**Kick-off: electric linear actuator for gym machines**

Our customer's strength machines have an arm that members now set by hand. They want an electric linear actuator to push and pull it from a button, and will buy 20,000 a year. It is a mid-priced product: cost counts, but so do looks and quiet reliability.

**Performance**
- Stroke at least 250 mm. Closed, at most 620 mm between pins; the customer will place the mounts to suit.
- 900 N in push and pull, at 4 mm/s or more.
- With the power off, it stays put under that load.
- It stops itself at both ends and can always be driven back.
- It runs for at most two minutes in any half hour.
- Mass at most 2.2 kg.

**What it meets**
- Supply: 24 V DC. Polarity sets the direction. The control box cuts off if the current stays above 3 A.
- Pins: 10 mm clevis pins (ISO 2341) in forks 26 mm wide inside. The rear pin leans 40° from upright, its top towards the cable side. The front pin's angle is known only at fitting.
- Upper shroud: ends 82 mm ahead of the rear pin in a half-round edge of 31.5 mm radius, centred 13 mm above the drive's axis. It needs a face to close on.
- Lower shroud: a trough under the first 95 mm ahead of the rear pin, 68 mm wide, its rim 20 mm and its floor 53 mm below the axis. The drive must fill it neatly.
- Cable: an M8 plug (IEC 61076-2-104) comes from the front on one side. There the shrouds leave a flat gap, from 10 mm above to 15 mm below the axis and 100 mm out from it.
- Apart from these places, everything stays within 45 mm of the axis.

**Environment:** indoors, with sweat, dust and cleaning spray; IP54.

**Our shop:** we make small drives in plastic and metal. We don't wind motors or make bearings. Assembly is by hand at benches, and no mould may need more than two side slides.

# The design

Positions are measured forwards from the rear cap's outer face. The rear pin lies 20.5 mm behind it.

**What the arm and the control box ask**

1. **Working load.** I size for 1,000 N each way, to have something above the 900 N asked.
2. **Blocked rod.** The box has to let a starting current pass, so a blocked motor can reach full stall for a moment. That gives about 5 kN (decision 5), and everything in the thrust path must survive it.
3. **No twist or side load.** Both ends are pinned, so the rod needs guiding but carries no intended bending.

**Fitting a motor between the shrouds**

4. **The motor lies on the tube's axis.** The 555-size motor is 35.8 mm across and 57 mm long.
   - Set square to the screw with a worm, it is too thick for the 25 mm gap at the side. Upright, its 57 mm alone exceeds the 53 mm below the axis and the 45 mm above.
   - Set beside the 45 mm tube, it reaches 22.5 + 35.8 = 58 mm from the axis, against 45 allowed, or 53 in the trough.
   - In line it costs length, which we have. Rear pin to bearing block's front face takes 176 mm, overrun 3, stroke 280, and nut, front cap, plug and eye 92. That is 551 mm closed.

**Force, speed and staying put**

5. **Tr 12 x 2 screw, two planetary stages.**
   - At a thread friction of 0.15, 1,000 N needs 1,000 x 5.5 mm x tan(3.3° + 8.8°) = 1.2 N m.
   - Each stage has 11, 19 and 49 teeth and gives 5.45:1, so two give 29.75:1. With 0.1 N m of brake drag and about 81% gear efficiency, the motor gives 1.3 / (29.75 x 0.81) = 54 mN m of its rated 80. One stage would ask for over 250.
   - At that torque it turns at about 4,650 rpm: 4,650 / 29.75 x 2 / 60 = 5.2 mm/s. At a friction of 0.2 it is 66 mN m and 4.9 mm/s.
   - At its 250 mN m stall: (0.25 x 29.75 x 0.81 - 0.1) / 0.0012 = about 5 kN at a friction of 0.15.
6. **The thread locks itself, and a spring brake backs it up.** The 3.3° lead holds down to a friction of about 0.06. At 0.05, 1,000 N turns the screw back with 1,000 x 5.5 x tan(0.35°) = 0.034 N m. A three-turn spring on the output carrier's 13 mm hub should drag 0.08 to 0.12 N m. A 3 mm lead would be faster, but returns about 0.2 N m in the same case and beats the brake.

**The thrust path**

7. **Thrust never enters the gears.** It runs from front eye through plug, rod, nut, screw, bearing, block and tube to the rear mount and eye.
   - The double-row 3200 bearing takes both directions: 4.3 kN static / 0.66 = 6.5 kN along its axis.
   - Three M4 screws join the tube to the block and three to the rear mount: 5,000 / 3 / 8.8 mm² = 190 MPa in shear.
   - The acetal nut has 31 mm of thread, about 536 mm² of flank: 1.9 MPa at 1,000 N. Outside the thread's 12.5 mm root, its undercut neck keeps 94 mm², so up to 53 MPa at 5 kN, which needs a test.
   - The rod is 20 x 1.5 mm stainless tube. Its weakest place in push is the tapered tip under the plug, 29 mm²: 34 MPa at 1,000 N and 172 MPa at 5 kN.
8. **One extrusion does four jobs.** The 45 mm aluminium tube carries thrust, centres the drive on three ribs, keys the nut with the same ribs, and holds the switch board in a slot.

**Ends of travel**

9. **Switches first, hard stops 3 mm later.** A cam on the nut presses a normally closed lever switch at each end. Beside each switch, a 3 A diode bridges it one way, so that the motor can drive away again; without it, the open switch would hold the drive at its end. If a switch fails, the nut meets the bearing block or the washer on the screw's tip, and the motor is cut off. Relying on cut-off alone would put the stall load into the drive at every full stroke.

**Pins at two angles**

10. **Rear eye keyed, front eye free.** Two dogs on the rear mount fix the rear eye at 40°. The front eye's journal turns in the rod plug, with 0.2 mm of end play, so the fitter lines up the pin and no twist reaches the nut. Nylon bushes bring each eye to 25 mm wide, for the 26 mm forks.

**Meeting the shrouds and the cable**

11. **A flat wedge on the housing takes the cable.** It holds the connector board and a forward-facing M8 socket, reaches 89 mm from the axis, and is at most 22 mm thick.
12. **A clamped collar meets both shrouds.** Its upper half carries the half-round flange, its lower half the cradle that lies in the trough. The cradle's sides and two end walls run down to 1 mm above the trough's floor; the cradle's curved underside alone would leave 15 mm open at the middle and more at the sides. Four M5 screws leave a 0.6 mm gap between the halves, so that they grip despite moulding tolerance. A one-piece ring would have to be loose enough to slide on. A polypropylene sleeve snaps on the collar's front.

**Making 20,000 a year**

- Housing, caps, cover and collar halves: moulded in PA6-GF30, with draft on the deep walls. The collar is drawn square to its split, so the nut pockets need no slides; the front cap takes two, for its screw holes.
- Sleeve and eye bushes: moulded, with two slides each. Nut and rod bush: moulded acetal, threads cut and bore reamed afterwards.
- Eyes and rear mount: die-cast aluminium; bores reamed, threads tapped.
- Tube: extruded, sawn, bored at the mouth, drilled, powder coated.
- Screw: collar headed, thread rolled, ends turned, flats milled.
- Bearing block, motor plate, rod plug: turned, because seats and spigots must run true.
- Rod: bright tube, tapped at both ends.
- Planets, carriers and stop washer: sintered. Pinion: hobbed. Ring gear: turned from tube and broached.
- Eye and thrust washers stamped, gaskets die-cut, brake spring coiled. Circuit boards etched and soldered.
- Bought: motor, bearing, switches, diodes, socket, O-rings, grommet, pins, circlip and screws.

**Putting it together**

1. Solder switches, diodes and wires to the switch board; slide it into the tube.
2. Lock the bearing on the screw, and fit both in the block with the circlip. Add nut, stop washer and rod; roll the rod's end into the nut's undercut.
3. Add output carrier with brake, ring gear, planets, sun carrier, thrust washer and motor unit. Four screws make this one drive, which can be tested on the bench.
4. Slide the drive in from the rear, screw it to the tube, and lead the wires out through the grommet.
5. Fit the front cap with its bush and seals, then plug and front eye.
6. Fit rear cap, mount and eye as one unit, then the housing over the tube.
7. Wire and insert the connector board; glue on the cover with its socket.
8. Clamp the collar, push on the sleeve, snap in the bushes. Test stroke, current, cut-off and holding. Pack with the fitting sheet.

**Check against the brief**

The model still leaves the first 20 mm of the trough open, and the last 10 mm between the collar's sides; its connector board still lacks the current limiter. These and some smaller changes are described below.

| Target | Verdict |
|---|---|
| Stroke 250 mm | Met: 280 |
| Closed 620 mm | Met: 551 |
| 900 N at 4 mm/s | Met by calculation: 1,000 N at 4.9 to 5.2; friction to be tested |
| Holds without power | Met by calculation; brake drag to be tested |
| Stops itself, drives back | Met by layout; to be tested |
| Two minutes in thirty | Not shown: 7% against the motor's rated 10%, but its heating in the closed tube has to be tested |
| 2.2 kg | Met: about 1.9, which leaves 0.3 for the collar's added plastic and the limiter |
| 24 V, 3 A | Met: below the motor's rated 2.3 A when loaded |
| Pins and forks | Met: 0.12 mm clearance at the bush's waist; 25 mm wide |
| Upper shroud | Met: flange of 31.5 mm radius, 82 mm from the pin |
| Trough | Missed in part: 67 mm wide, 52 mm deep and straight along the floor, but not filled over the first 20 mm from the pin, nor between the collar's sides over the last 10 mm, where its front wall stands back. Before its mould is cut, the lower collar must reach back beside the fork and its front wall must move up to the trough's end, which costs some plastic; the fork's outer shape and the room to fit its pin have to be settled with the customer |
| Cable gap | Met: 9 mm above, 13 below, 89 out |
| 45 mm elsewhere | Met: the flange reaches 44.5, the lower collar 39 beside the trough |
| IP54, sweat and spray | To be tested; if the blackened collar and cap screws rust, they must become stainless |
| Quiet reliability | Not shown: noise, and wear over a life the customer has yet to name, to be tested |
| At most two slides | Met: two each for sleeve, eye bushes and front cap, none for the other mouldings |
| Mid price | Not costed: parts, moulds and labour to be priced |

**What stays open, and what I will watch**

- The case has no breather, yet the rod moves π/4 x 20² x 280 = 88 cm³ in and out. Damp air may be drawn past a seal. Before release the housing must gain a membrane vent.
- There is no force limiter in the drive; it relies on the box. At a thread friction of 0.1 a stall could give 6.6 kN, just above the bearing's 6.5. It would put up to 70 MPa on the nut's neck and about 230 on the rod's tip, where acetal yields at about 65 and annealed 304 at about 205. A member caught by the arm would take that force too. Safety with a blocked arm is therefore missed. Before release the connector board must gain a current limiter, set no higher than starting under 1,000 N needs, that also switches off a blocked motor, as the box won't below 3 A. Its circuit for both polarities, its setting, and its heat and room in the wedge have to be worked out. Whether the limited motor still frees the nut from a hard stop has to be tested.
- Even 1,000 N can crush. The fitting sheet packed with each drive therefore demands a button that drives the arm only while it is held; the customer has yet to agree to it, and must do so before release.
- The switches are rated 3 A and carry the 7 A start briefly; the limiter must cut that to what their maker allows.
- The rod has 1 mm of wall beside its threads, and less at the tip. The limiter must keep it below yield, or it needs harder tube.
- At full stroke the front eye may shake about 1.5 mm each way (estimate); if it rattles, nut and rod bush need closer fits.
- Play may use up the sleeve's 0.7 mm catch, which must be made deeper before the mould is cut.
- Housing and lower collar need steep mould shut-offs, and the lower collar has a sharp inside corner that must first be rounded.

design.py (build123d, millimetres) builds the pieces and their assembly, and ends with product, the parts list, where each made piece names the folder of its shop programs. Its other words: bodies: what moves as one, the first standing still; joins: how the copies of a body hold; joints: a tree, each at 0 in the pose drawn; stops: copies that meet at the end of a range; couples: gears, screws, belts and cables; followers: pushed along until they touch; cables: drawn only; order: each copy with the way it comes from, and how far; show: about six seconds of the product at work; stands: false if it is held, hung or bolted down; mounted: what a wall, door or bench holds; planet: wheels on a carrier; part_of: the larger machine; carries: the load of its use; yearly: how many are made in a year; spec: the ratings, loads, sizes and flows of such a product. Part 1 of 2:

FILE: design.py
"""Electric linear actuator: 24 V motor, 30:1 planetary gear, Tr 12 x 2 screw; 1000 N over 280 mm at 5 mm/s, 551 mm between the pins when closed."""
from math import acos, asin, atan, cos, degrees, pi, radians, sin, tan

from build123d import *


# A name that ends in _X is a place along the axis, from the rear cap's face.
# Round pieces are built along their own z; angles run from the far side (0) over the top (90).
HEIGHT, STROKE, OVERRUN, THRUST = 52, 280, 3, 1000
DRAFT, BARB = 0.6, 0.33  # degrees on moulded walls; a bush's catch
GASKET_SHEET, GASKET, TUBE_CORD, ROD_CORD, SWIVEL_CORD = 1.5, 1.2, 2, 2.5, 1.5
SQUEEZED, SLIDING = 0.8, 0.85  # what is left of an O-ring's cord at rest, and on a moving face
RAMP_ANGLE, RAMP_EDGE_R = 20, 0.3  # lead-in of an O-ring's seat (ISO 3601-2)

# Guide tube; three ribs inside centre the drive and key the nut, a slot takes the switch board
TUBE_D, TUBE_WALL, TUBE_X, TUBE_END_X = 45, 2, 20, 474
RIB_W, RIB_D, RIB_ANGLES = 8, 37, (90, 210, 330)
TUBE_R, SEAT_R, KEY_PLAY = TUBE_D / 2, RIB_D / 2 - 0.2, 0.3  # as extruded, the ribs' circle holds 0.3 and their width 0.15
MOUTH_R, MOUTH_L, MOUTH_LEAD = 20.75, 5.5, 1.2  # bored seat of the front cap and its O-ring
WIRE_X, WIRE_HOLE, SCREW_SINK, SINK_D = 35, 6, 0.5, 10

# Rear cap and housing
CAP_D, CAP_L, WALL, SEAM, DRUM_D, DRUM_END_D, DRUM_END_X = 64, 15.8, 3, 0.4, 64.6, 62, 45.5
DRUM_X, LIP_R = CAP_L + SEAM, DRUM_D / 2 - 0.9
BOLT_R, BOLT_TURN, BOLT_WELL_D, BOLT_X, BOSS_D = 27.3, 45, 7.2, 12.5, 7.6
BOLT_ANGLES = range(BOLT_TURN, 360, 90)
SLOT_W, SLOT_H, SLOT_L, KEY_X = 30, 15, 8, 4
MOUNT_X, MOUNT_FLOOR, MOUNT_GASKET_D = SLOT_L + GASKET, 2.5, 39
WEDGE_ROOT, WEDGE_TIP, WEDGE_WALL = 31, 89, 2.3
WEDGE_TOP, WEDGE_BOTTOM, WEDGE_REAR, WEDGE_FRONT = (9, 3.2), (-13, -4.3), (1.5, 3.5), (DRUM_END_X, 43.5)  # at root and tip
POCKET_X, POCKET_ROOT, COVER_X, COVER_T, SOCKET_AT, SOCKET_HOLE = 5.5, 25.5, 41, 2.5, (-42, -1.7), 8.3
BOARD_L, BOARD_W, BOARD_T, BOARD_AT = COVER_X - POCKET_X - 0.4, 22, 1.6, (-62, -1.5)
SOCKET_X = COVER_X + COVER_T + GASKET

# Collar and sleeve
COLLAR_D, COLLAR_GAP, HOOP_D, HOOP_T, HOOP_X, HOOP_PITCH = 52.5, 0.6, 57.6, 2.4, 72, 27
COLLAR_END_X = HOOP_X + 3 * HOOP_PITCH
FLANGE_X, FLANGE_T, FLANGE_R, FLANGE_RISE = 61.7, 3.5, 31.5, 13
EAR_XS, EAR_Y, EAR_D, EAR_H, NUT_DEPTH = (82, 142), 29.5, 12, 10.3, 4.8
CRADLE_R, CRADLE_W, CRADLE_TOP, CHEEK_END_X = 35, 67, -17, 79
SLEEVE_X, SLEEVE_L, SLEEVE_D, SLEEVE_WAIST_D, SLEEVE_LIP_D, SNAP_R, SNAP_W, CATCH = 148.3, 70, 62.4, 58.8, 60.6, 29.3, 20, 0.7

# Eyes for 10 mm clevis pins (ISO 2341), and front cap
PIN_D, EYE_D, EYE_W, EYE_BORE, EYE_REACH, EYE_NECK_D, EYE_TURN = 10, 26, 20, 15, 20.5, 14.4, 40
BUSH_FLANGE, BUSH_NOSE_D, WASHER_D, WASHER_T, WASHER_SLOT, WASHER_TURN = 1.5, 12, 27, 1, 3, 20
BUSH_L, BUSH_WAIST, BUSH_SLIT, EYE_GROOVE_D, EYE_GROOVE_W = 9.6, -3.5, 2, 16, 4
DOG_W, DOG_H = 4, 2  # key the rear eye to its mount
SWIVEL_D, SWIVEL_NECK_D, SWIVEL_PLAY, PLUG_HEAD, PLUG_SHANK, PLUG_FLATS, PLUG_GLAND = 12, 18, 0.2, 4, 12, 18, 2.8
SWIVEL_X, SWIVEL_END = EYE_REACH - PLUG_HEAD, EYE_REACH + PLUG_SHANK + SWIVEL_PLAY  # from the front eye's centre
NOSE_X, NOSE_L, NOSE_D = TUBE_END_X, 33.8, 39
NOSE_SPIGOT, NOSE_LAND, NOSE_SCREW_D, NOSE_SCREW_X, NOSE_ANGLES = 14, 2.5, 4, TUBE_END_X - 9, RIB_ANGLES[1:]
NOSE_WALL, SEAL_ROOM, ROD_FLANGE_D, ROD_LAND, ROD_BUSH_X = 2.5, 3.3, 32, 12, NOSE_SCREW_X + NOSE_SCREW_D / 2 + 0.1
SEAL_X = NOSE_X + NOSE_L - NOSE_WALL - SEAL_ROOM
ROD_BUSH_L = SEAL_X - ROD_BUSH_X

# Motor and gear lie on the axis; the ring gear is the gearbox's case, screwed to motor plate and bearing block
MOTOR_D, MOTOR_L, PILOT_D, MOTOR_HOLES, SHAFT_D, SHAFT_FLAT = 35.8, 57, 13, 25, 3.175, 1.2
MODULE, SUN, PLANET, SHIFT, BACKLASH, PLANET_W, PLAY = 0.6, 11, 19, 0.4, 0.05, 6, 0.2
RING, ORBIT, STAGE = SUN + 2 * PLANET, MODULE * (SUN + PLANET) / 2, 2 + 2 * PLANET / SUN
CARRIER_D, CARRIER_T, PLANET_PIN_D, PIN_HOLE, BRAKE_D, HUB_L = 27, 4, 4, 3.98, 13, 6.8
PLATE_X, PLATE_T, SPIGOT_D, SPIGOT_L, RECESS_D, TEETH_L = 96.5, 7, 32.9, 6.5, 33, 21.5
THRUST_D, THRUST_HOLE, THRUST_T = RECESS_D - 0.2, 9, 0.5
TEETH_X, PINION_BORE = PLATE_X + PLATE_T + THRUST_T, SHAFT_D - 0.025
RING_X, RING_L, PINION_X = TEETH_X - SPIGOT_L, TEETH_L + 2 * SPIGOT_L, TEETH_X - PLAY
GEAR_SCREW_XS = (RING_X + SPIGOT_L / 2, RING_X + RING_L - SPIGOT_L / 2)
GEAR_ANGLES = (RIB_ANGLES[1] - 22, RIB_ANGLES[2] + 22)  # the heads run along the two lower ribs, and key the drive as it goes in
STAGE_XS = [TEETH_X + PLAY + k * (PLANET_W + CARRIER_T + 2 * PLAY) for k in (0, 1)]
CARRIER_XS = [x + PLANET_W + PLAY for x in STAGE_XS]
BRAKE_X, BRAKE_WIRE, BRAKE_TURNS, BRAKE_PITCH, BRAKE_BEND, BRAKE_LEG, BRAKE_PRELOAD = CARRIER_XS[1] + CARRIER_T + 1.5, 1.2, 3, 1.3, 2.5, 5.5, 45
BRAKE_R, BRAKE_SLOT, BRAKE_SLOT_L, BRAKE_TURN = (BRAKE_D + BRAKE_WIRE) / 2, 8, 6, 270

# Screw, nut and rod
BEARING_X, BEARING_BORE, BEARING_D, BEARING_W = 138, 10, 30, 14  # bearing 3200
BLOCK_X, BLOCK_END_X, BLOCK_BORE, CLIP_D, CLIP_W = TEETH_X + TEETH_L, 155.5, 21, 31.4, 1.3  # groove for DIN 472 30 x 1.2
SCREW_D, LEAD, SCREW_BLANK_D, SCREW_COLLAR_D, RUN_OUT = 12, 2, 10.7, 16, 2.5  # DIN 103 Tr 12 x 2: its 3.3 degree lead locks itself
SCREW_X, TANG_D, TANG_FLATS, TANG_L = 122.5, 8, 6, 9.3
NUT_X, NUT_BODY, NUT_L, FORK_R, FORK_W = BLOCK_END_X + OVERRUN, 14, 34, 19.5, RIB_W + 5.4
CAM_Y, CAM_W, CAM_Z, CAM_H, CAM_RAMP, CAM_RISE = 6.3, 5, -13.25, 2.5, 5, 3
TIP_X = NUT_X + NUT_L + STROKE + OVERRUN
ROD_D, ROD_BORE, ROD_THREAD, ROD_THREAD_L, ROD_X, ROD_END_X = 20, 17, 18, 22, NUT_X + NUT_BODY, 510  # M18 x 1
ROD_TIP_D, ROD_LEAD, ROD_BUSH_BORE, GLAND_R = 19, 2, 20.15, ROD_D / 2 + ROD_CORD * SLIDING
UNDERCUT_D, UNDERCUT_L, STOP_D, STOP_HOLE, STOP_T = 16.6, 2, 16.6, 5.2, 4
TUBE_SCREW_XS = (TUBE_X + 6, BEARING_X - 3)

# Lever switches lie on their sides on a narrow board between bearing block and front cap
STRIP_W, STRIP_T, STRIP_Z, STRIP_X = 19.5, 1, -17.6, BLOCK_END_X + 0.2
STRIP_L = NOSE_X - NOSE_SPIGOT - 0.2 - STRIP_X
SWITCH_L, SWITCH_W, SWITCH_H, SWITCH_PITCH, SWITCH_PIN_Y, PAD_HOLE = 12.8, 6.5, 5.8, 5.08, -4.75, 1.2
PIVOT, PIVOT_R, LEVER_L, LEVER_W, HUMP_R = (5.5, 3.75), 0.4, 13, 3, 1.5
DIODE_X = 12  # from the middle of its switch
PRESSED, TRIPPED, RELEASED = (degrees(asin((CAM_Y + lift - HUMP_R - PIVOT[1]) / LEVER_L)) for lift in (0, 1.1, 2.3))  # the lever's angles
TRIP_X = NUT_X + 2.75  # the rear hump, where the cam's ramp trips it at the end of the stroke
REAR_SWITCH_X = TRIP_X + LEVER_L * cos(radians(TRIPPED)) - PIVOT[0]
SWITCH_XS = (REAR_SWITCH_X, NUT_X + ROD_X + STROKE - REAR_SWITCH_X)
SWITCH_PADS = [[(x - STRIP_X + way * k * SWITCH_PITCH, way * SWITCH_PIN_Y) for k in (-1, 1, 0)] for x, way in zip(SWITCH_XS, (1, -1))]  # common, closed, open
STRIP_PADS = [(2.5, y) for y in (-2.2, 2.2)]
SOCKET_PADS, MOTOR_PADS, LIMIT_PADS = [(28, 3), (28, 8)], [(7, 3), (7, 8)], [(13.5, -3), (7, -3)]  # on the connector board

UP = (Align.CENTER, Align.CENTER, Align.MIN)
DOWN = (Align.CENTER, Align.CENTER, Align.MAX)
OUTWARD = (Align.MIN, Align.CENTER)
SLOPE, FLIP = tan(radians(DRAFT)), Rot(180, 0, 0)


def polar(r, angle):
    return r * cos(radians(angle)), r * sin(radians(angle))


def turned(*points, axis=Axis.Z):
    """A solid of revolution through (radius, place along the axis) points."""
    with BuildPart() as part:
        with BuildSketch(Plane.XZ):
            Polygon(*(p if axis == Axis.Z else p[::-1] for p in points), align=None)
        revolve(axis=axis)
    return part.part


def cone(r0, z0, r1, z1):
    return turned((0, z0), (r0, z0), (r1, z1), (0, z1))


def lead_in(r, z, rise):
    """The two ends of the ramp that takes an O-ring from a face at z onto its seat of radius r."""
    return [(r + rise, z), (r, z + abs(rise) / tan(radians(RAMP_ANGLE)))]


def radial(r, z, angles=RIB_ANGLES):
    """Places at radius r whose z points away from the axis."""
    return [Rot(0, 0, a) * Pos(r, 0, z) * Rot(0, 90, 0) for a in angles]


def wedge_at(sizes, reach):
    return sizes[0] + (sizes[1] - sizes[0]) * (reach - WEDGE_ROOT) / (WEDGE_TIP - WEDGE_ROOT)


def wedge_section(inset=0.0, root=POCKET_ROOT):
    tip = WEDGE_TIP - inset
    with BuildSketch() as section:
        Polygon(*[(-r, wedge_at(WEDGE_TOP, r) - inset) for r in (root, tip)], *[(-r, wedge_at(WEDGE_BOTTOM, r) + inset) for r in (tip, root)], align=None)
        fillet(section.vertices().group_by(Axis.X)[0], max(1.8 - inset, 0.6))
    return section.sketch


def board_holder():
    """A low frame that takes one end of the connector board."""
    with BuildPart() as holder:
        with BuildSketch(), Locations(BOARD_AT):
            Rectangle(BOARD_W + 2.3, BOARD_T + 2.3)
            Rectangle(BOARD_W + 0.3, BOARD_T + 0.3, mode=Mode.SUBTRACT)
        extrude(amount=2.5)
    return holder.part


def wedge_pocket():
    """The room in the wedge: open to the drum, with a ledge for the cover."""
    with BuildPart() as pocket:
        extrude(Pos(0, 0, COVER_X) * wedge_section(WEDGE_WALL - 0.25), POCKET_X - COVER_X, dir=(0, 0, 1), taper=DRAFT)
        extrude(Pos(0, 0, DRUM_END_X + 1) * wedge_section(1.3), COVER_X - DRUM_END_X - 1, dir=(0, 0, 1), taper=DRAFT)
        add(cone(DRUM_D / 2 + 3.1, 0, DRUM_D / 2 + 2.8, DRUM_X + WALL), mode=Mode.SUBTRACT)
    return pocket.part


def drum_room():
    return cone(DRUM_D / 2 - WALL, DRUM_X, DRUM_END_D / 2 - 2.5, DRUM_END_X - WALL)


def make_housing():
    floor, seal_r = DRUM_END_X - WALL, TUBE_R + TUBE_CORD * SQUEEZED
    with BuildPart() as housing:
        for end in (0, DRUM_END_X + 1):
            extrude(Pos(0, 0, DRUM_X) * wedge_section(root=24), end - DRUM_X, dir=(0, 0, 1), taper=DRAFT)
        for ends, keep in ((WEDGE_REAR, Keep.TOP), (WEDGE_FRONT, Keep.BOTTOM)):
            split(bisect_by=Plane((-WEDGE_ROOT, 0, ends[0]), z_dir=(ends[1] - ends[0], 0, WEDGE_TIP - WEDGE_ROOT)), keep=keep)
        fillet(housing.faces().sort_by(Axis.Z)[0].edges().sort_by(Axis.X)[:-1], 1)
        add(cone(DRUM_D / 2 + 0.6, 0, DRUM_D / 2 + 0.3, DRUM_X), mode=Mode.SUBTRACT)
        with BuildPart() as drum:
            add(cone(DRUM_D / 2, DRUM_X, DRUM_END_D / 2, DRUM_END_X))
            fillet(drum.edges().sort_by(Axis.Z)[-1], 1)
        add([drum_room(), wedge_pocket()], mode=Mode.SUBTRACT)
        add(Pos(0, 0, POCKET_X) * board_holder())
        with BuildSketch(Plane.XY.offset(floor)) as bosses:
            with PolarLocations(BOLT_R, 4, BOLT_TURN):
                Trapezoid(BOSS_D + 2, BOSS_D - 0.4, 80, rotation=90)
            fillet([v for v in bosses.vertices() if Vector(v).length < BOLT_R], 3)
        extrude(amount=DRUM_X - floor, taper=DRAFT)
        add(cone(POCKET_ROOT - 0.2, floor - 3, POCKET_ROOT - 0.1, floor))  # seat of the tube's O-ring
        add(turned((0, DRUM_X), (seal_r + 0.25, DRUM_X), (seal_r, floor - 3), (seal_r, floor), (TUBE_R + 0.25, floor), (TUBE_R + 0.25, DRUM_END_X), (0, DRUM_END_X)), mode=Mode.SUBTRACT)
        with PolarLocations(BOLT_R, 4, BOLT_TURN):
            add(cone(1.27, DRUM_X, 1.03, floor - 1), mode=Mode.SUBTRACT)
    return housing.part


def make_rear_cap():
    with BuildPart() as outside:
        add(cone(CAP_D / 2, 0, DRUM_D / 2, CAP_L))
        fillet(outside.edges().sort_by(Axis.Z)[0], 0.8)
    with BuildPart() as cap:
        add(turned((0, 0), (CAP_D, 0), (CAP_D, CAP_L), (DRUM_D / 2 - WALL, CAP_L), (CAP_D / 2 - WALL, WALL), (0, WALL)))
        with BuildSketch(Plane.XY.offset(WALL)), PolarLocations(BOLT_R, 4, BOLT_TURN):
            Circle(BOLT_WELL_D / 2 + 1.8)
        extrude(amount=CAP_L - WALL, taper=DRAFT)
        with BuildSketch(Plane.XY.offset(WALL)):
            RectangleRounded(SLOT_W + 4, SLOT_H + 4, 2)
        extrude(amount=SLOT_L - WALL, taper=1)
        add(outside.part, mode=Mode.INTERSECT)
        add(cone(LIP_R, DRUM_X - GASKET, LIP_R, CAP_L), mode=Mode.SUBTRACT)  # seat of the gasket
        with BuildSketch():
            RectangleRounded(SLOT_W, SLOT_H, 0.5)
        extrude(amount=SLOT_L, taper=DRAFT, mode=Mode.SUBTRACT)
        with PolarLocations(BOLT_R, 4, BOLT_TURN):
            add(turned((0, 0), (BOLT_WELL_D / 2, 0), (BOLT_WELL_D / 2 - 0.15, BOLT_X), (1.7, BOLT_X), (1.65, CAP_L), (0, CAP_L)), mode=Mode.SUBTRACT)
    return cap.part


def make_housing_gasket():
    with BuildPart() as gasket:
        with BuildSketch():
            Circle(LIP_R - 0.2)
            Circle(BOLT_R - 5, mode=Mode.SUBTRACT)
            with PolarLocations(BOLT_R, 4, BOLT_TURN):
                Circle(1.6, mode=Mode.SUBTRACT)
        extrude(amount=GASKET_SHEET)
    return gasket.part


def make_mount_gasket():
    """Seals the cap's slot against the rear mount."""
    with BuildPart() as gasket:
        with BuildSketch():
            Circle(MOUNT_GASKET_D / 2)
            RectangleRounded(SLOT_W, SLOT_H, 1, mode=Mode.SUBTRACT)
        extrude(amount=GASKET_SHEET)
    return gasket.part


def make_wedge_cover():
    """Closes the wedge's front and carries the socket."""
    with BuildPart() as cover:
        extrude(wedge_section(1.45, POCKET_ROOT + 0.15), COVER_T, dir=(0, 0, 1))
        add(Pos(0, 0, -2.5) * board_holder())
        with Locations(SOCKET_AT):
            Hole(SOCKET_HOLE / 2)  # for an M8 x 1 panel socket
    return cover.part


def collar_half():
    """Shell, hoops, spine and ears, above the split."""
    on_split = Plane.XY.offset(COLLAR_GAP / 2)
    with BuildPart() as half:
        with BuildSketch(on_split):
            with Locations(*[(HOOP_X + k * HOOP_PITCH, 0) for k in range(4)]):
                Rectangle(HOOP_T, HOOP_D + 4)
            with Locations((FLANGE_X + 1, 0)):
                Rectangle(COLLAR_END_X - FLANGE_X - 1, HOOP_T, align=OUTWARD)
        extrude(amount=HOOP_D / 2 + 1, taper=DRAFT)
        end, low = COLLAR_END_X, SNAP_R - 2 * CATCH - 0.1
        with BuildPart(mode=Mode.INTERSECT):  # the last hoop is lower, with a short barb over which the sleeve springs oval
            add(turned((0, end - 1.2), (SNAP_R, end - 1.2), (SNAP_R, end - 0.4), (SNAP_R - 1, end + 1.5), (0, end + 1.5), axis=Axis.X))
            Box(3 * end, SNAP_W, 2 * HOOP_D, mode=Mode.INTERSECT)
            add(turned((0, FLANGE_X), (HOOP_D / 2, FLANGE_X), (HOOP_D / 2, SLEEVE_X), (low, SLEEVE_X + 1), (low, end + 1.5), (0, end + 1.5), axis=Axis.X))
        add(turned((0, FLANGE_X + 1), (COLLAR_D / 2, FLANGE_X + 1), (COLLAR_D / 2, end), (0, end), axis=Axis.X))
        split(bisect_by=on_split)
        with BuildSketch(on_split), Locations(*[(x, 0) for x in EAR_XS]):
            SlotCenterToCenter(2 * EAR_Y, EAR_D, rotation=90)
        extrude(amount=EAR_H - COLLAR_GAP / 2, taper=1)
    return half.part


def ear_places(z):
    return [(x, y, z) for x in EAR_XS for y in (-EAR_Y, EAR_Y)]


def collar_bore():
    return turned((0, -20), (TUBE_R, -20), (TUBE_R, COLLAR_END_X + 40), (0, COLLAR_END_X + 40), axis=Axis.X)


def make_upper_collar():
    with BuildPart() as collar:
        with BuildSketch(Plane.YZ.offset(FLANGE_X)):
            with BuildLine():
                arch = CenterArc((0, FLANGE_RISE), FLANGE_R, 2, 176)
                Polyline(arch @ 1, (-FLANGE_R - 0.5, COLLAR_GAP / 2), (FLANGE_R + 0.5, COLLAR_GAP / 2), arch @ 0)
            make_face()
        extrude(amount=FLANGE_T)
        with BuildSketch(Plane.XY.offset(COLLAR_GAP / 2)), Locations((FLANGE_X, 0)):
            Rectangle(FLANGE_T, 3 * FLANGE_R, align=OUTWARD)
        extrude(amount=2 * FLANGE_R, taper=DRAFT, mode=Mode.INTERSECT)
        add(collar_half())
        add(collar_bore(), mode=Mode.SUBTRACT)
        with Locations(*ear_places(0)):
            add(cone(2.85, 0, 2.7, EAR_H), mode=Mode.SUBTRACT)
        with BuildPart(mode=Mode.SUBTRACT):  # a round dimple on each side of the spine
            with Locations((HOOP_X + 1.5 * HOOP_PITCH, 0, 0)), GridLocations(0, 14, 1, 2):
                Cylinder(4.5, COLLAR_D, align=UP)
            Cylinder(COLLAR_D / 2 - 0.4, 3 * COLLAR_END_X, rotation=(0, 90, 0), mode=Mode.SUBTRACT)
    return collar.part

def leaning(x):
    return Plane((x, 0, 0), z_dir=(1, 0, -SLOPE * 1.5))


def cradle_bay():
    """The room for drum and wedge above the cradle."""
    with BuildPart() as bay:
        with BuildSketch(Plane.YZ.offset(-40)):
            Circle(CRADLE_R)
            with Locations((0, CRADLE_TOP)):
                Rectangle(3 * CRADLE_W, CRADLE_W, align=(Align.CENTER, Align.MIN))
        extrude(amount=FLANGE_X + 45)
        split(bisect_by=leaning(FLANGE_X), keep=Keep.BOTTOM)
    return bay.part

def make_lower_collar():
    top, half = -COLLAR_GAP / 2, CRADLE_W / 2
    with BuildPart() as collar:
        Cylinder(CRADLE_R + WALL, 3 * FLANGE_X, rotation=(0, 90, 0))
        with BuildSketch(Plane.XZ):  # two end walls, down to the trough's floor
            Polygon((-3, 0), (-3, -HEIGHT - 6), (WALL - 0.3, -HEIGHT - 6), (WALL + 0.3, 0), align=None)
            Polygon((FLANGE_X, 0), (FLANGE_X + 0.6, -HEIGHT - 6), (FLANGE_X + 9, -HEIGHT - 6), (FLANGE_X + 9, 0), align=None)
        extrude(amount=HEIGHT, both=True)
        split(bisect_by=leaning(FLANGE_X + FLANGE_T), keep=Keep.BOTTOM)
        with BuildSketch(Plane.YZ.offset(-1)):  # deck and two cheeks
            Rectangle(2 * CRADLE_W, 2 * HEIGHT + 10)
            Polygon((WALL + 0.3 - half, -WALL), (WALL - 0.3 - half, -HEIGHT - 6), (half - WALL + 0.3, -HEIGHT - 6), (half - WALL - 0.3, -WALL), align=None, mode=Mode.SUBTRACT)
        extrude(amount=CHEEK_END_X + 2)
        with BuildSketch(Plane.XY), Locations((-2, 0)):
            Rectangle(CHEEK_END_X + 4, CRADLE_W, align=OUTWARD)
        extrude(amount=-HEIGHT - 2, taper=DRAFT, mode=Mode.INTERSECT)
        with BuildSketch(Plane.XZ):
            Polygon((0, top), (0.6, -HEIGHT), (73.6, -HEIGHT), (74, -18), (CHEEK_END_X - 0.2, -EAR_H + 1), (CHEEK_END_X, top), align=None)
        extrude(amount=CRADLE_W, both=True, mode=Mode.INTERSECT)
        add(mirror(collar_half(), Plane.XY, mode=Mode.PRIVATE))
        add([cradle_bay(), collar_bore()], mode=Mode.SUBTRACT)
        with Locations(*ear_places(0)):
            add(cone(2.7, -NUT_DEPTH, 2.8, 0), mode=Mode.SUBTRACT)
        with BuildSketch(Plane.XY.offset(-EAR_H - 8)), Locations(*ear_places(0)):  # pockets for M5 nuts
            RegularPolygon(4.2, 6, major_radius=False)
        extrude(amount=EAR_H + 8 - NUT_DEPTH, taper=DRAFT, mode=Mode.SUBTRACT)
    return collar.part


def make_sleeve():
    waist, bore = SLEEVE_WAIST_D / 2, TUBE_R + 0.2
    with BuildPart() as sleeve:
        with BuildSketch(Plane.XZ):
            with BuildLine():
                flare = ThreePointArc((waist, SLEEVE_L - 10), (waist + 0.1, SLEEVE_L - 5.5), (SLEEVE_LIP_D / 2, SLEEVE_L - 1))
                Polyline(flare @ 1, (SLEEVE_LIP_D / 2 - 0.6, SLEEVE_L), (bore, SLEEVE_L), (bore, SLEEVE_L - 2), (waist - 2, SLEEVE_L - 2), (waist - 1.8, SLEEVE_L - 10),
                         (SNAP_R + 0.05, 7), (SNAP_R + 0.1, 3.4), (SNAP_R - CATCH, 3.1), (SNAP_R - CATCH, 1.5), (SNAP_R + 0.1, 0), (SLEEVE_D / 2, 0), flare @ 0)
            make_face()
        revolve(axis=Axis.Z)
    return sleeve.part


def tube_section():
    with BuildSketch() as section:
        with PolarLocations(0, 3, RIB_ANGLES[0]):
            Rectangle(TUBE_R - 1, RIB_W, align=OUTWARD)
        with Locations((0, STRIP_Z + 0.4)), GridLocations(STRIP_W + 0.5, 0, 2, 1):
            Rectangle(3, 3.7)
        Circle(RIB_D / 2, mode=Mode.SUBTRACT)
        add(Circle(TUBE_R, mode=Mode.PRIVATE) - Circle(TUBE_R - TUBE_WALL, mode=Mode.PRIVATE))
        with Locations((0, STRIP_Z + STRIP_T / 2 + 0.1)):
            RectangleRounded(STRIP_W + 0.4, STRIP_T + 0.3, 0.3, mode=Mode.SUBTRACT)
        fillet([v for v in section.vertices() if abs(Vector(v).length - TUBE_R + TUBE_WALL) < 0.01 and abs(v.Y) > 1], 0.4)
    return section.sketch


def mouth_outline():
    """From the tube's front end inward."""
    return [(MOUTH_R + 0.4, 0), (MOUTH_R, -MOUTH_LEAD), (MOUTH_R, -MOUTH_L), (SEAT_R, -MOUTH_L)]


def make_guide_tube():
    length = TUBE_END_X - TUBE_X
    with BuildPart() as tube:
        extrude(tube_section(), length, dir=(0, 0, 1))
        add(Pos(0, 0, length) * turned((0, 0), *mouth_outline(), (0, -MOUTH_L)), mode=Mode.SUBTRACT)
        with Locations(*[p for x in TUBE_SCREW_XS for p in radial(TUBE_R, x - TUBE_X)]):
            CounterSinkHole(2.15, SINK_D / 2, 6, 90)
        with Locations(*radial(TUBE_R, NOSE_SCREW_X - TUBE_X, NOSE_ANGLES)):
            Hole(NOSE_SCREW_D / 2, 6)  # M4
        with Locations(*radial(TUBE_R, WIRE_X - TUBE_X, [180])):
            Hole(WIRE_HOLE / 2, 3)
    return tube.part


def eye_screw_hole():
    return cone(4.2, KEY_X - DOG_H, 4.7, MOUNT_X + MOUNT_FLOOR)


def rear_mount_body():
    floor, flange, end = MOUNT_X + MOUNT_FLOOR, TUBE_X - 3, TUBE_X + 12
    with BuildPart() as mount:
        add(turned((0, MOUNT_X), (SEAT_R - 0.4, MOUNT_X), (SEAT_R, flange - 0.8), (SEAT_R + 0.8, flange), (TUBE_R, flange), (TUBE_R, TUBE_X), (SEAT_R, TUBE_X), (SEAT_R - 0.15, end), (SEAT_R - 3, end), (SEAT_R - 3.8, floor), (0, floor)))
        with BuildSketch(Plane.XY.offset(floor)), PolarLocations(SEAT_R - 4, 3, RIB_ANGLES[0]):
            RectangleRounded(5.6, 9, 1.5)
        extrude(amount=end - floor, taper=1.5)
        with BuildSketch(Plane.XY.offset(MOUNT_X)):
            RectangleRounded(SLOT_W - 0.4, SLOT_H - 0.4, 1)
        extrude(amount=KEY_X - MOUNT_X, taper=2)
        with BuildSketch(Plane.XY.offset(KEY_X)):
            RectangleRounded(EYE_NECK_D, DOG_W - 0.1, 0.5, rotation=EYE_TURN)
        extrude(amount=0.2 - DOG_H, taper=3)
        add(eye_screw_hole(), mode=Mode.SUBTRACT)
    return mount.part


def make_rear_mount():
    """Carries the thrust from the tube to the rear eye, and keys cap and eye."""
    with BuildPart() as mount:
        add(rear_mount_body())
        with Locations(*radial(SEAT_R + 0.1, TUBE_SCREW_XS[0])):
            Hole(2, 9)  # M4
    return mount.part


def eye_head(*neck):
    """Barrel about z; the neck's outline turns about x, and is tapped M8 from its end."""
    r, end = EYE_D / 2, neck[-1][1]
    with BuildPart() as head:
        add(turned((0, -EYE_W / 2), (r - 0.3, -EYE_W / 2), (r, 0), (r - 0.3, EYE_W / 2), (0, EYE_W / 2)))
        add(turned((0, 0), *neck, (0, end), axis=Axis.X))
        Hole(EYE_BORE / 2)
        Cylinder(EYE_GROOVE_D / 2, EYE_GROOVE_W, mode=Mode.SUBTRACT)  # takes the bushes' barbs
        with Locations(Plane.YZ.offset(end)):
            Hole(4, end)
    return head.part


def dog_groove():
    with BuildPart() as groove:
        with BuildSketch(Plane.YZ.offset(EYE_REACH + KEY_X)):
            Rectangle(EYE_NECK_D + 4, DOG_W)
        extrude(amount=-DOG_H, taper=3)
    return groove.part


def make_rear_eye():
    neck, collar = EYE_NECK_D / 2, ROD_D / 2
    with BuildPart() as eye:
        add(eye_head((neck, 0), (neck, EYE_REACH - 4.5), (collar - 0.5, EYE_REACH - 3.2), (collar, EYE_REACH - 2.6), (collar, EYE_REACH - 0.15), (neck, EYE_REACH), (neck, EYE_REACH + KEY_X)))
        add(dog_groove(), mode=Mode.SUBTRACT)
    return eye.part


def swivel_outline():
    r = SWIVEL_D / 2 - 0.03
    return [(SWIVEL_NECK_D / 2, SWIVEL_X), (r, SWIVEL_X), (r, SWIVEL_END - 1), (r - 0.4, SWIVEL_END)]


def make_front_eye():
    """Its journal turns in the rod plug, so that its pin lines up with the rear one and puts no twist on the nut."""
    return eye_head((SWIVEL_NECK_D / 2, 0), *swivel_outline())


def shank(shoulder, end):
    """Outline of an M18 x 1 spigot with its undercut."""
    r, neck = ROD_THREAD / 2, UNDERCUT_D / 2
    return [(neck, shoulder), (neck, shoulder + UNDERCUT_L), (r, shoulder + UNDERCUT_L), (r, end - 0.7), (r - 0.7, end), (0, end)]


def gland_outline():
    """From the rod plug's face inward."""
    r = SWIVEL_D / 2 + SWIVEL_CORD * SQUEEZED
    return [*lead_in(r, 0, SWIVEL_CORD * (1 - SQUEEZED)), (r, PLUG_GLAND)]


def make_rod_plug():
    """Closes the rod and bears the front eye; its head has two spanner flats and the gland of an O-ring."""
    gland = gland_outline()
    with BuildPart() as plug:
        add(turned((0, 0), (ROD_TIP_D / 2, 0), (ROD_D / 2, 0.5), (ROD_D / 2, PLUG_HEAD), *shank(PLUG_HEAD, PLUG_HEAD + PLUG_SHANK)))
        with GridLocations(0, PLUG_FLATS + 2, 1, 2):
            Box(ROD_D, 2, PLUG_HEAD, align=UP, mode=Mode.SUBTRACT)
        add(turned((0, 0), *gland, (0, PLUG_GLAND)), mode=Mode.SUBTRACT)
        fillet([plug.edges().sort_by_distance((r, 0, z))[0] for r, z in gland[:2]], RAMP_EDGE_R)
        Hole(SWIVEL_D / 2)
    return plug.part


def bush_slits():
    with BuildPart() as slits:
        with BuildSketch(Plane.XY.offset(-BUSH_L)), PolarLocations(EYE_BORE / 2 - 1.3, 4):
            Rectangle(4, BUSH_SLIT)
        extrude(amount=BUSH_L - 0.5, taper=1)
    return slits.part


def make_eye_bush():
    """Its flange lies on z = 0 and its nose centres a washer; four fingers catch in the eye's groove."""
    bore, r, nose = PIN_D / 2 + 0.12, EYE_BORE / 2 - 0.02, BUSH_NOSE_D / 2 - 0.1
    catch, top = (EYE_GROOVE_W - EYE_W) / 2 - 0.2, BUSH_FLANGE + WASHER_T
    with BuildPart() as bush:
        add(turned((bore, -BUSH_L), (r - 0.2, -BUSH_L), (r + BARB, catch - 0.3), (r + BARB, catch), (r, catch), (r, 0), (EYE_D / 2, 0.08), (EYE_D / 2, BUSH_FLANGE),
                   (nose, BUSH_FLANGE), (nose, top), (bore, top), (bore - 0.06, BUSH_WAIST)))
        add(bush_slits(), mode=Mode.SUBTRACT)
    return bush.part


def make_eye_washer():
    with BuildPart() as washer:
        with BuildSketch():
            Circle(WASHER_D / 2)
            Circle(BUSH_NOSE_D / 2, mode=Mode.SUBTRACT)
            Rectangle(WASHER_D, WASHER_SLOT, align=OUTWARD, mode=Mode.SUBTRACT)
        extrude(amount=WASHER_T)
    return washer.part


def front_cap_body():
    r, floor, hole, wall = NOSE_D / 2, NOSE_L - NOSE_WALL, ROD_D / 2 + 0.3, SEAT_R - 2.15
    boss, land, step = floor - SEAL_ROOM - ROD_LAND, MOUTH_R - 0.1, MOUTH_R - TUBE_CORD * SQUEEZED
    ramp = lead_in(step, 0.2 - MOUTH_L, -TUBE_CORD * (1 - SQUEEZED))
    with BuildPart() as cap:
        with BuildSketch(Plane.XZ) as section:
            with BuildLine():
                shoulder = Spline((TUBE_R, 0), (r, 14), tangents=((-0.02, 1), (-0.02, 1)))
                Polyline(shoulder @ 1, (r - 0.4, NOSE_L), (hole, NOSE_L), (hole + 0.05, floor), (GLAND_R, floor), (GLAND_R + (floor - boss) * SLOPE, boss),
                         (GLAND_R + 1.7, boss), (GLAND_R + 1.9, floor), (wall, floor), (wall + 0.45, -NOSE_SPIGOT), (SEAT_R - 0.1, -NOSE_SPIGOT), (SEAT_R, 0.2 - MOUTH_L),
                         *ramp, (step, -NOSE_LAND), (land, -NOSE_LAND), (land, 0), shoulder @ 0)
            make_face()
            fillet(section.vertices().group_by(Axis.Y)[-1].sort_by(Axis.X)[-1], 2)
            fillet([section.vertices().sort_by_distance(end)[0] for end in ramp], RAMP_EDGE_R)
        revolve(axis=Axis.Z)
        with BuildSketch(Plane.XY.offset(floor)), PolarLocations(wall - 1, 6):  # ribs brace the bush's seat
            Rectangle(4, 1.6)
        extrude(amount=boss - floor, taper=DRAFT)
    return cap.part


def make_front_cap():
    with BuildPart() as cap:
        add(front_cap_body())
        with Locations(*radial(SEAT_R, NOSE_SCREW_X - NOSE_X, NOSE_ANGLES)):
            Hole(NOSE_SCREW_D / 2 + 0.05, 4)
    return cap.part


def ring(outer, inner, length):
    with BuildPart() as part:
        Cylinder(outer / 2, length, align=UP)
        Hole(inner / 2)
    return part.part


def make_rod_bush():
    """Guides the rod and closes the seal's groove; it is tight in the cap, whose screws stand behind its flange."""
    bore, step = ROD_BUSH_BORE / 2, ROD_BUSH_L - ROD_LAND
    nose, root = (GLAND_R + 0.04 + depth * SLOPE for depth in (SEAL_ROOM, SEAL_ROOM + ROD_LAND))
    with BuildPart() as bush:
        add(turned((bore + 0.5, 0), (ROD_FLANGE_D / 2, 0), (ROD_FLANGE_D / 2, 2), (root + 1.1, 2), (root + 0.8, step), (root, step), (nose, ROD_BUSH_L), (bore, ROD_BUSH_L), (bore, step)))
    return bush.part


def rod_blank():
    """The front end tapers, to lead the seal on."""
    length = ROD_END_X - ROD_X
    with BuildPart() as rod:
        add(turned((ROD_BORE / 2, 0), (ROD_D / 2, 0), (ROD_D / 2, length - ROD_LEAD), (ROD_TIP_D / 2, length), (ROD_BORE / 2, length)))
        with Locations(Pos(0, 0, length), Rot(180, 0, 0)):
            Hole(ROD_THREAD / 2, ROD_THREAD_L)
    return rod.part


def make_rod():
    """Screwed on the nut, its rear end is rolled into the nut's undercut, so that it can't unscrew."""
    neck, wall = UNDERCUT_D / 2, (ROD_D - ROD_THREAD) / 2
    with BuildPart() as rod:
        add(rod_blank())
        split(bisect_by=Plane.XY.offset(UNDERCUT_L))
        add(turned((neck, 0), (neck + wall, 0), (neck + wall, 0.8), (ROD_D / 2, UNDERCUT_L), (ROD_THREAD / 2, UNDERCUT_L), (neck, 0.8)))
    return rod.part


def journal_outline():
    """Tang, thread for the lock nut and bearing seat, up to the collar."""
    r, shoulder = BEARING_BORE / 2, BEARING_X + BEARING_W - SCREW_X
    return [(TANG_D / 2 - 0.5, 0), (TANG_D / 2, 0.5), (TANG_D / 2, TANG_L), (r - 0.7, TANG_L), (r, TANG_L + 0.7), (r, shoulder), (SCREW_COLLAR_D / 2, shoulder)]


def make_lead_screw():
    """Its collar is headed and its thread rolled; the thread is drawn plain."""
    collar, end = BLOCK_END_X - SCREW_X, TIP_X - SCREW_X
    with BuildPart() as screw:
        add(turned((0, 0), *journal_outline(), (SCREW_COLLAR_D / 2, collar), (SCREW_BLANK_D / 2, collar), (SCREW_BLANK_D / 2, collar + RUN_OUT),
                   (SCREW_D / 2, collar + RUN_OUT), (SCREW_D / 2, end - 1), (SCREW_D / 2 - 1, end), (0, end)))
        with GridLocations(0, TANG_FLATS + 2, 1, 2):
            Box(TANG_D, 2, TANG_L, align=UP, mode=Mode.SUBTRACT)
        add(turned((0, end), (2.5, end), (2.5, end - 12), (2.1, end - 12), (2.1, end - 15), (0, end - 16.2)), mode=Mode.SUBTRACT)  # M5
    return screw.part


def nut_body():
    """Hub with three forks that ride on the tube's ribs; each lower fork carries the cam for one switch."""
    middle, flat, wide = NUT_BODY / 2, NUT_BODY / 2 - CAM_RAMP, CAM_Y + CAM_RISE
    with BuildPart() as body:
        with BuildSketch(Plane.XY.offset(middle)):
            with Locations((0, CAM_Z)), GridLocations(2 * CAM_Y + CAM_W, 0, 2, 1):
                Rectangle(CAM_W, CAM_H)
            with PolarLocations(0, 3, RIB_ANGLES[0]):
                with Locations((FORK_R - 4.2, 0)):
                    Rectangle(4.2, FORK_W, align=OUTWARD)
                Rectangle(RIB_D / 2 - 1, 3.5, align=OUTWARD)
                with Locations((RIB_D / 2 - 0.75, 0)):
                    Rectangle(6, RIB_W + KEY_PLAY, align=OUTWARD, mode=Mode.SUBTRACT)
            Circle(TUBE_R - TUBE_WALL - 0.25, mode=Mode.INTERSECT)
            Circle(ROD_THREAD / 2 + 0.4)
        extrude(amount=middle, both=True, taper=DRAFT)
        with BuildSketch(Plane.XZ.offset(-CAM_Z)), Locations((0, middle)):
            for way in (1, -1):
                Polygon((CAM_Y, way * flat), (wide, way * middle), (-wide, way * middle), (-CAM_Y, way * flat), align=None)
        extrude(amount=CAM_H, both=True, mode=Mode.SUBTRACT)
    return body.part


def nut_relief():
    """Room for the run-out of the screw's thread, so that the hub can meet the collar as the forks meet the block."""
    return cone(SCREW_D / 2 + 0.3, 0, SCREW_D / 2 + 0.2, RUN_OUT + 0.5)


def make_drive_nut():
    """Both threads are drawn plain."""
    with BuildPart() as nut:
        add(nut_body())
        add(turned((0, NUT_BODY), *shank(NUT_BODY, NUT_L)))
        Hole(SCREW_D / 2)
        add(nut_relief(), mode=Mode.SUBTRACT)
    return nut.part


def make_stop_washer():
    """Steadies the screw's tip in the rod, and ends the stroke if a switch fails."""
    return ring(STOP_D, STOP_HOLE, STOP_T)


def make_bearing_block():
    end, seat = BLOCK_END_X - BLOCK_X, BEARING_X - BLOCK_X
    with BuildPart() as block:
        add(turned((0, 0), (SPIGOT_D / 2, 0), (SPIGOT_D / 2, SPIGOT_L), (SEAT_R, SPIGOT_L), (SEAT_R, end - 0.5), (SEAT_R - 0.5, end), (0, end)))
        with Locations((0, 0, end)):
            CounterBoreHole(BLOCK_BORE / 2, BEARING_D / 2, end - seat)
            CounterSinkHole(BLOCK_BORE / 2, BEARING_D / 2 + 0.5, counter_sink_angle=90)
        with Locations((0, 0, seat + BEARING_W)):
            Cylinder(CLIP_D / 2, CLIP_W, align=UP, mode=Mode.SUBTRACT)
        with Locations(*radial(SEAT_R, TUBE_SCREW_XS[1] - BLOCK_X)):
            Hole(2, 10)  # M4
        with Locations(*radial(SPIGOT_D / 2, GEAR_SCREW_XS[1] - BLOCK_X, GEAR_ANGLES)):
            Hole(1.5, 8)  # M3
        with BuildSketch():  # takes both legs of the brake spring
            Rectangle(SEAT_R, BRAKE_SLOT, align=OUTWARD, rotation=BRAKE_TURN)
        extrude(amount=BRAKE_SLOT_L, mode=Mode.SUBTRACT)
    return block.part


def make_motor_plate():
    with BuildPart() as plate:
        add(ring(SPIGOT_D, PILOT_D + 0.05, PLATE_T))
        with Locations((0, 0, PLATE_T)), GridLocations(0, MOTOR_HOLES, 1, 2):
            CounterSinkHole(1.7, 3.5, counter_sink_angle=90)
        with Locations(*radial(SPIGOT_D / 2, GEAR_SCREW_XS[0] - PLATE_X, GEAR_ANGLES)):
            Hole(1.5, 12)  # M3
    return plate.part


def make_thrust_washer():
    """Hard strip between the first planets and the motor plate."""
    return ring(THRUST_D, THRUST_HOLE, THRUST_T)


def gear(teeth, shift, root, tip, thinner):
    """A 20 degree involute wheel with a tooth on +x; root and tip in modules from the pitch circle."""
    pitch, angle = MODULE * teeth / 2, radians(20)
    base, root, tip = pitch * cos(angle), pitch - root * MODULE, pitch + tip * MODULE
    foot = max(base, root)

    def flank(r, side):
        pressure = acos(base / r)
        return polar(r, side * degrees((pi / 2 + 2 * shift * tan(angle) - thinner / MODULE) / teeth + tan(angle) - angle - tan(pressure) + pressure))

    with BuildSketch() as tooth:
        with BuildLine():
            left, right = (Spline([flank(foot + (tip - foot) * (k / 5) ** 1.5, side) for k in range(6)]) for side in (1, -1))
            ThreePointArc(left @ 1, (tip, 0), right @ 1)
            Polyline(left @ 0, left @ 0 * 0.8, right @ 0 * 0.8, right @ 0)
        make_face()
    with BuildSketch() as wheel:
        Circle(root)
        with PolarLocations(0, teeth):
            add(tooth.sketch)
    return wheel.sketch


def sun_gear():
    return gear(SUN, SHIFT, 1.25 - SHIFT, 1 + SHIFT, BACKLASH)


def planet_gear():
    return gear(PLANET, -SHIFT, 1.25 + SHIFT, 1 - SHIFT, BACKLASH)


def ring_teeth():
    """The hole in the ring gear."""
    return gear(RING, -SHIFT, 0.8, 1.25 - SHIFT, -BACKLASH)

def make_pinion():
    with BuildPart() as pinion:
        extrude(sun_gear(), PLANET_W, dir=(0, 0, 1))
        add(flatted(PINION_BORE, SHAFT_FLAT, PLANET_W), mode=Mode.SUBTRACT)
    return pinion.part


def make_planet():
    with BuildPart() as planet:
        extrude(planet_gear(), PLANET_W, dir=(0, 0, 1))
        Hole(PLANET_PIN_D / 2 + 0.04)
    return planet.part


def gear_screw_places():
    return [p for x in GEAR_SCREW_XS for p in radial(SEAT_R, x - RING_X, GEAR_ANGLES)]

def make_ring_gear():
    """One for both stages; the motor plate sits in one end and the bearing block in the other."""
    with BuildPart() as annulus:
        with BuildSketch():
            Circle(SEAT_R)
            add(ring_teeth(), mode=Mode.SUBTRACT)
        extrude(amount=RING_L)
        with Locations((0, 0, 0), (0, 0, RING_L - SPIGOT_L)):
            Cylinder(RECESS_D / 2, SPIGOT_L, align=UP, mode=Mode.SUBTRACT)
        with Locations(*gear_screw_places()):
            Hole(1.6, 3)
    return annulus.part


def carrier_plate():
    with BuildPart() as plate:
        Cylinder(CARRIER_D / 2, CARRIER_T, align=UP)
        with PolarLocations(ORBIT, 3):
            Hole(PIN_HOLE / 2)
    return plate.part


def make_sun_carrier():
    with BuildPart() as carrier:
        add(carrier_plate())
        extrude(Pos(0, 0, CARRIER_T) * sun_gear(), PLANET_W - PLAY, dir=(0, 0, 1))
    return carrier.part


def tang_hole():
    with BuildSketch() as hole:
        Circle(TANG_D / 2 + 0.05)
        Rectangle(2 * TANG_D, TANG_FLATS + 0.1, mode=Mode.INTERSECT)
    return hole.sketch


def make_output_carrier():
    """Its hub is the brake drum, and slides on the screw's flats."""
    with BuildPart() as carrier:
        add(carrier_plate())
        with Locations((0, 0, CARRIER_T)):
            add(turned((0, 0), (BRAKE_D / 2, 0), (BRAKE_D / 2, HUB_L - 0.6), (BRAKE_D / 2 - 0.2, HUB_L - 0.6), (BRAKE_D / 2 - 0.7, HUB_L), (0, HUB_L)))
        extrude(tang_hole(), CARRIER_T + HUB_L, dir=(0, 0, 1), mode=Mode.SUBTRACT)
    return carrier.part


def make_brake_spring():
    """Either way round, the leg that meets the block's slot opens the coil: it drags 0.08 to 0.12 N m, and never more than its preload."""
    lean, knee = degrees(atan(BRAKE_PITCH / (2 * pi * BRAKE_R))), BRAKE_R + BRAKE_BEND
    with BuildPart() as spring:
        with BuildLine(Plane.XY.rotated((lean, 0, 0))) as leg:
            Line((knee + BRAKE_LEG, -BRAKE_BEND), (knee, -BRAKE_BEND))
            CenterArc((knee, 0), BRAKE_BEND, 270, -90)
        coils = [Pos(0, 0, k * BRAKE_PITCH) * Edge.make_helix(BRAKE_PITCH, BRAKE_PITCH, BRAKE_R) for k in range(BRAKE_TURNS)]
        path = Wire([*leg.edges(), *coils, *(Pos(0, 0, BRAKE_TURNS * BRAKE_PITCH) * FLIP * edge for edge in leg.edges()[::-1])])
        with BuildSketch(Plane(path @ 0, z_dir=path % 0)):
            Circle(BRAKE_WIRE / 2)
        sweep(path=path)
    return spring.part


def make_switch_board():
    with BuildPart() as board:
        Box(STRIP_L, STRIP_W, STRIP_T, align=(Align.MIN, Align.CENTER, Align.MIN))
        with Locations(*STRIP_PADS, *SWITCH_PADS[0], *SWITCH_PADS[1]):
            Hole(PAD_HOLE / 2)
    return board.part


def make_connector_board():
    with BuildPart() as board:
        Box(BOARD_L, BOARD_W, BOARD_T, align=(Align.MIN, Align.CENTER, Align.MIN))
    return board.part


# Bought parts
def flatted(d, flat, length):
    with BuildPart() as shaft:
        Cylinder(d / 2, length, align=UP)
        split(bisect_by=Plane.YZ.offset(flat), keep=Keep.BOTTOM)
    return shaft.part


def make_motor():
    with BuildPart() as motor:
        add(turned((0, -MOTOR_L - 3), (PILOT_D / 2, -MOTOR_L - 3), (PILOT_D / 2, -MOTOR_L), (MOTOR_D / 2, -MOTOR_L), (MOTOR_D / 2, -1), (MOTOR_D / 2 - 1, 0), (PILOT_D / 2, 0), (PILOT_D / 2, 4.5), (SHAFT_D / 2 + 0.02, 4.5), (SHAFT_D / 2 + 0.02, -10), (0, -10)))
        with GridLocations(0, MOTOR_HOLES, 1, 2):
            Cylinder(1.5, 5, align=DOWN, mode=Mode.SUBTRACT)
        with Locations((0, 0, -MOTOR_L)), GridLocations(MOTOR_HOLES, 0, 2, 1):
            Box(0.5, 3.8, 4.5, align=DOWN)
    return motor.part


def make_motor_shaft():
    start = PINION_X - PLATE_X
    with BuildPart() as shaft:
        add(cone(SHAFT_D / 2, -9.9, SHAFT_D / 2, start))
        add(Pos(0, 0, start) * flatted(SHAFT_D, SHAFT_FLAT, PLANET_W))
    return shaft.part


def make_switch():
    with BuildPart() as switch:
        Box(SWITCH_L, SWITCH_W, SWITCH_H, align=UP)
        with Locations((*PIVOT, SWITCH_H / 2)):  # two lugs bear the lever
            Cylinder(2 * PIVOT_R + 0.1, SWITCH_H)
            Cylinder(PIVOT_R + 0.03, SWITCH_H, mode=Mode.SUBTRACT)
            with Locations((0, SWITCH_W / 2 - PIVOT[1])):
                Box(2, 2, LEVER_W + 0.1, align=(Align.CENTER, Align.MIN, Align.CENTER), mode=Mode.SUBTRACT)
        with Locations((0, SWITCH_PIN_Y, SWITCH_H / 2)), GridLocations(SWITCH_PITCH, 0, 3, 1):  # right-angle pins
            Box(0.9, 0.4, SWITCH_H / 2 + STRIP_T + 1, align=DOWN)
            Box(0.9, 2, 0.4, align=(Align.CENTER, Align.MIN, Align.MAX))
    return switch.part


def make_switch_lever():
    """Hinged at the origin; the hump at its tip takes a cam from either side."""
    with BuildPart() as lever:
        with BuildSketch():
            with Locations((-LEVER_L, 0)):
                Circle(HUMP_R)
                Circle(HUMP_R - 0.3, mode=Mode.SUBTRACT)
            split(bisect_by=Plane.XZ, keep=Keep.BOTTOM)
            Rectangle(LEVER_L - HUMP_R + 0.25, 0.3, align=(Align.MAX, Align.CENTER))
        extrude(amount=LEVER_W / 2, both=True)
        Cylinder(PIVOT_R, SWITCH_H)
    return lever.part


def make_diode():
    """Bridges an open limit switch, so that the motor can drive away from it."""
    with BuildPart() as diode:
        Box(4.4, 3.6, 2.3, align=UP)
        Box(5.4, 2.1, 1.2, align=UP)
    return diode.part


def make_circlip():
    with BuildPart() as clip:
        add(ring(CLIP_D, CLIP_D - 6, CLIP_W - 0.1))
        Box(CLIP_D, 6, 4, align=(Align.MIN, Align.CENTER, Align.CENTER), mode=Mode.SUBTRACT)
    return clip.part


def make_cap_screw(d, length, head, high, key):
    with BuildPart() as screw:
        add(turned((0, -length), (d * 0.38, -length), (d / 2, d * 0.12 - length), (d / 2, 0), (head / 2, 0), (head / 2, high * 0.9), (head / 2 - high * 0.1, high), (0, high)))
        with BuildSketch(Plane.XY.offset(high)):
            RegularPolygon(key / 2, 6, major_radius=False)
        extrude(amount=-0.55 * high, mode=Mode.SUBTRACT)
    return screw.part


def make_sunk_screw(d, length, key):
    with BuildPart() as screw:
        add(turned((0, -length), (d * 0.4, -length), (d / 2, d * 0.1 - length), (d / 2, -0.62 * d), (1.12 * d, 0), (0, 0)))
        with BuildSketch():
            RegularPolygon(key / 2, 6, major_radius=False)
        extrude(amount=-0.44 * d, mode=Mode.SUBTRACT)
    return screw.part


def make_button_screw(d, length, key):
    with BuildPart() as screw:
        add(turned((0, -length), (d * 0.38, -length), (d / 2, d * 0.12 - length), (d / 2, 0), (d * 0.95, 0), (d * 0.95, d * 0.08), (d * 0.8, d * 0.3), (d * 0.4, d * 0.55), (0, d * 0.55)))
        with BuildSketch(Plane.XY.offset(d * 0.55)):
            RegularPolygon(key / 2, 6, major_radius=False)
        extrude(amount=-0.35 * d, mode=Mode.SUBTRACT)
    return screw.part


def make_set_screw(d, length, key):
    with BuildPart() as screw:
        add(Pos(0, 0, -length) * make_pin(d, length))
        with BuildSketch():
            RegularPolygon(key / 2, 6, major_radius=False)
        extrude(amount=-0.6 * d, mode=Mode.SUBTRACT)
    return screw.part


def make_tapping_screw():
    with BuildPart() as screw:
        add(turned((0, -16), (0.3, -16), (1.45, -13.7), (1.45, 0), (2.75, 0), (2.75, 1.4), (1.8, 2.4), (0, 2.4)))
        with Locations((0, 0, 2.4)), PolarLocations(0, 2, 0, 180):
            Box(3, 0.7, 1.4, align=DOWN, mode=Mode.SUBTRACT)
    return screw.part


def make_nut(d, flats, high):
    with BuildPart() as nut:
        with BuildSketch():
            RegularPolygon(flats / 2, 6, major_radius=False)
            Circle(d / 2, mode=Mode.SUBTRACT)
        extrude(amount=high)
    return nut.part


def make_pin(d, length):
    with BuildPart() as pin:
        Cylinder(d / 2, length, align=UP)
        chamfer(pin.edges().filter_by(GeomType.CIRCLE), d / 10)
    return pin.part


def make_socket():
    """Takes the cable (M8, IEC 61076-2-104) from the control box, which cuts off at 3 A."""
    with BuildPart() as socket:
        with BuildSketch():
            RegularPolygon(5.5, 6, major_radius=False)
        extrude(amount=2)
        add(turned((0, -13), (2.75, -13), (2.75, -9), (4, -9), (4, 8), (2.75, 8), (2.75, 3), (0, 3)))
    return socket.part


def make_grommet():
    r = WIRE_HOLE / 2
    return turned((2, 1), (r + 1, 1), (r + 1, 0), (r, 0), (r, -TUBE_WALL - 0.3), (r + 0.5, -TUBE_WALL - 0.3), (r - 0.2, -TUBE_WALL - 1.5), (2, -TUBE_WALL - 1.5))


def at(x, turn=0):
    """Lays a piece's z along the axis."""
    return Location(Plane((x, 0, HEIGHT), x_dir=(0, 1, 0), z_dir=(1, 0, 0))) * Rot(0, 0, turn)


def point(x, y=0.0, z=0.0):
    return [x, y, z + HEIGHT]


ON_AXIS = Pos(0, 0, HEIGHT)
SWITCHES = [Pos(point(x, 0, STRIP_Z + STRIP_T)) * Rot(0, 0, a) for x, a in zip(SWITCH_XS, (0, 180))]
PIVOTS = [place * Pos(*PIVOT, SWITCH_H / 2) for place in SWITCHES]
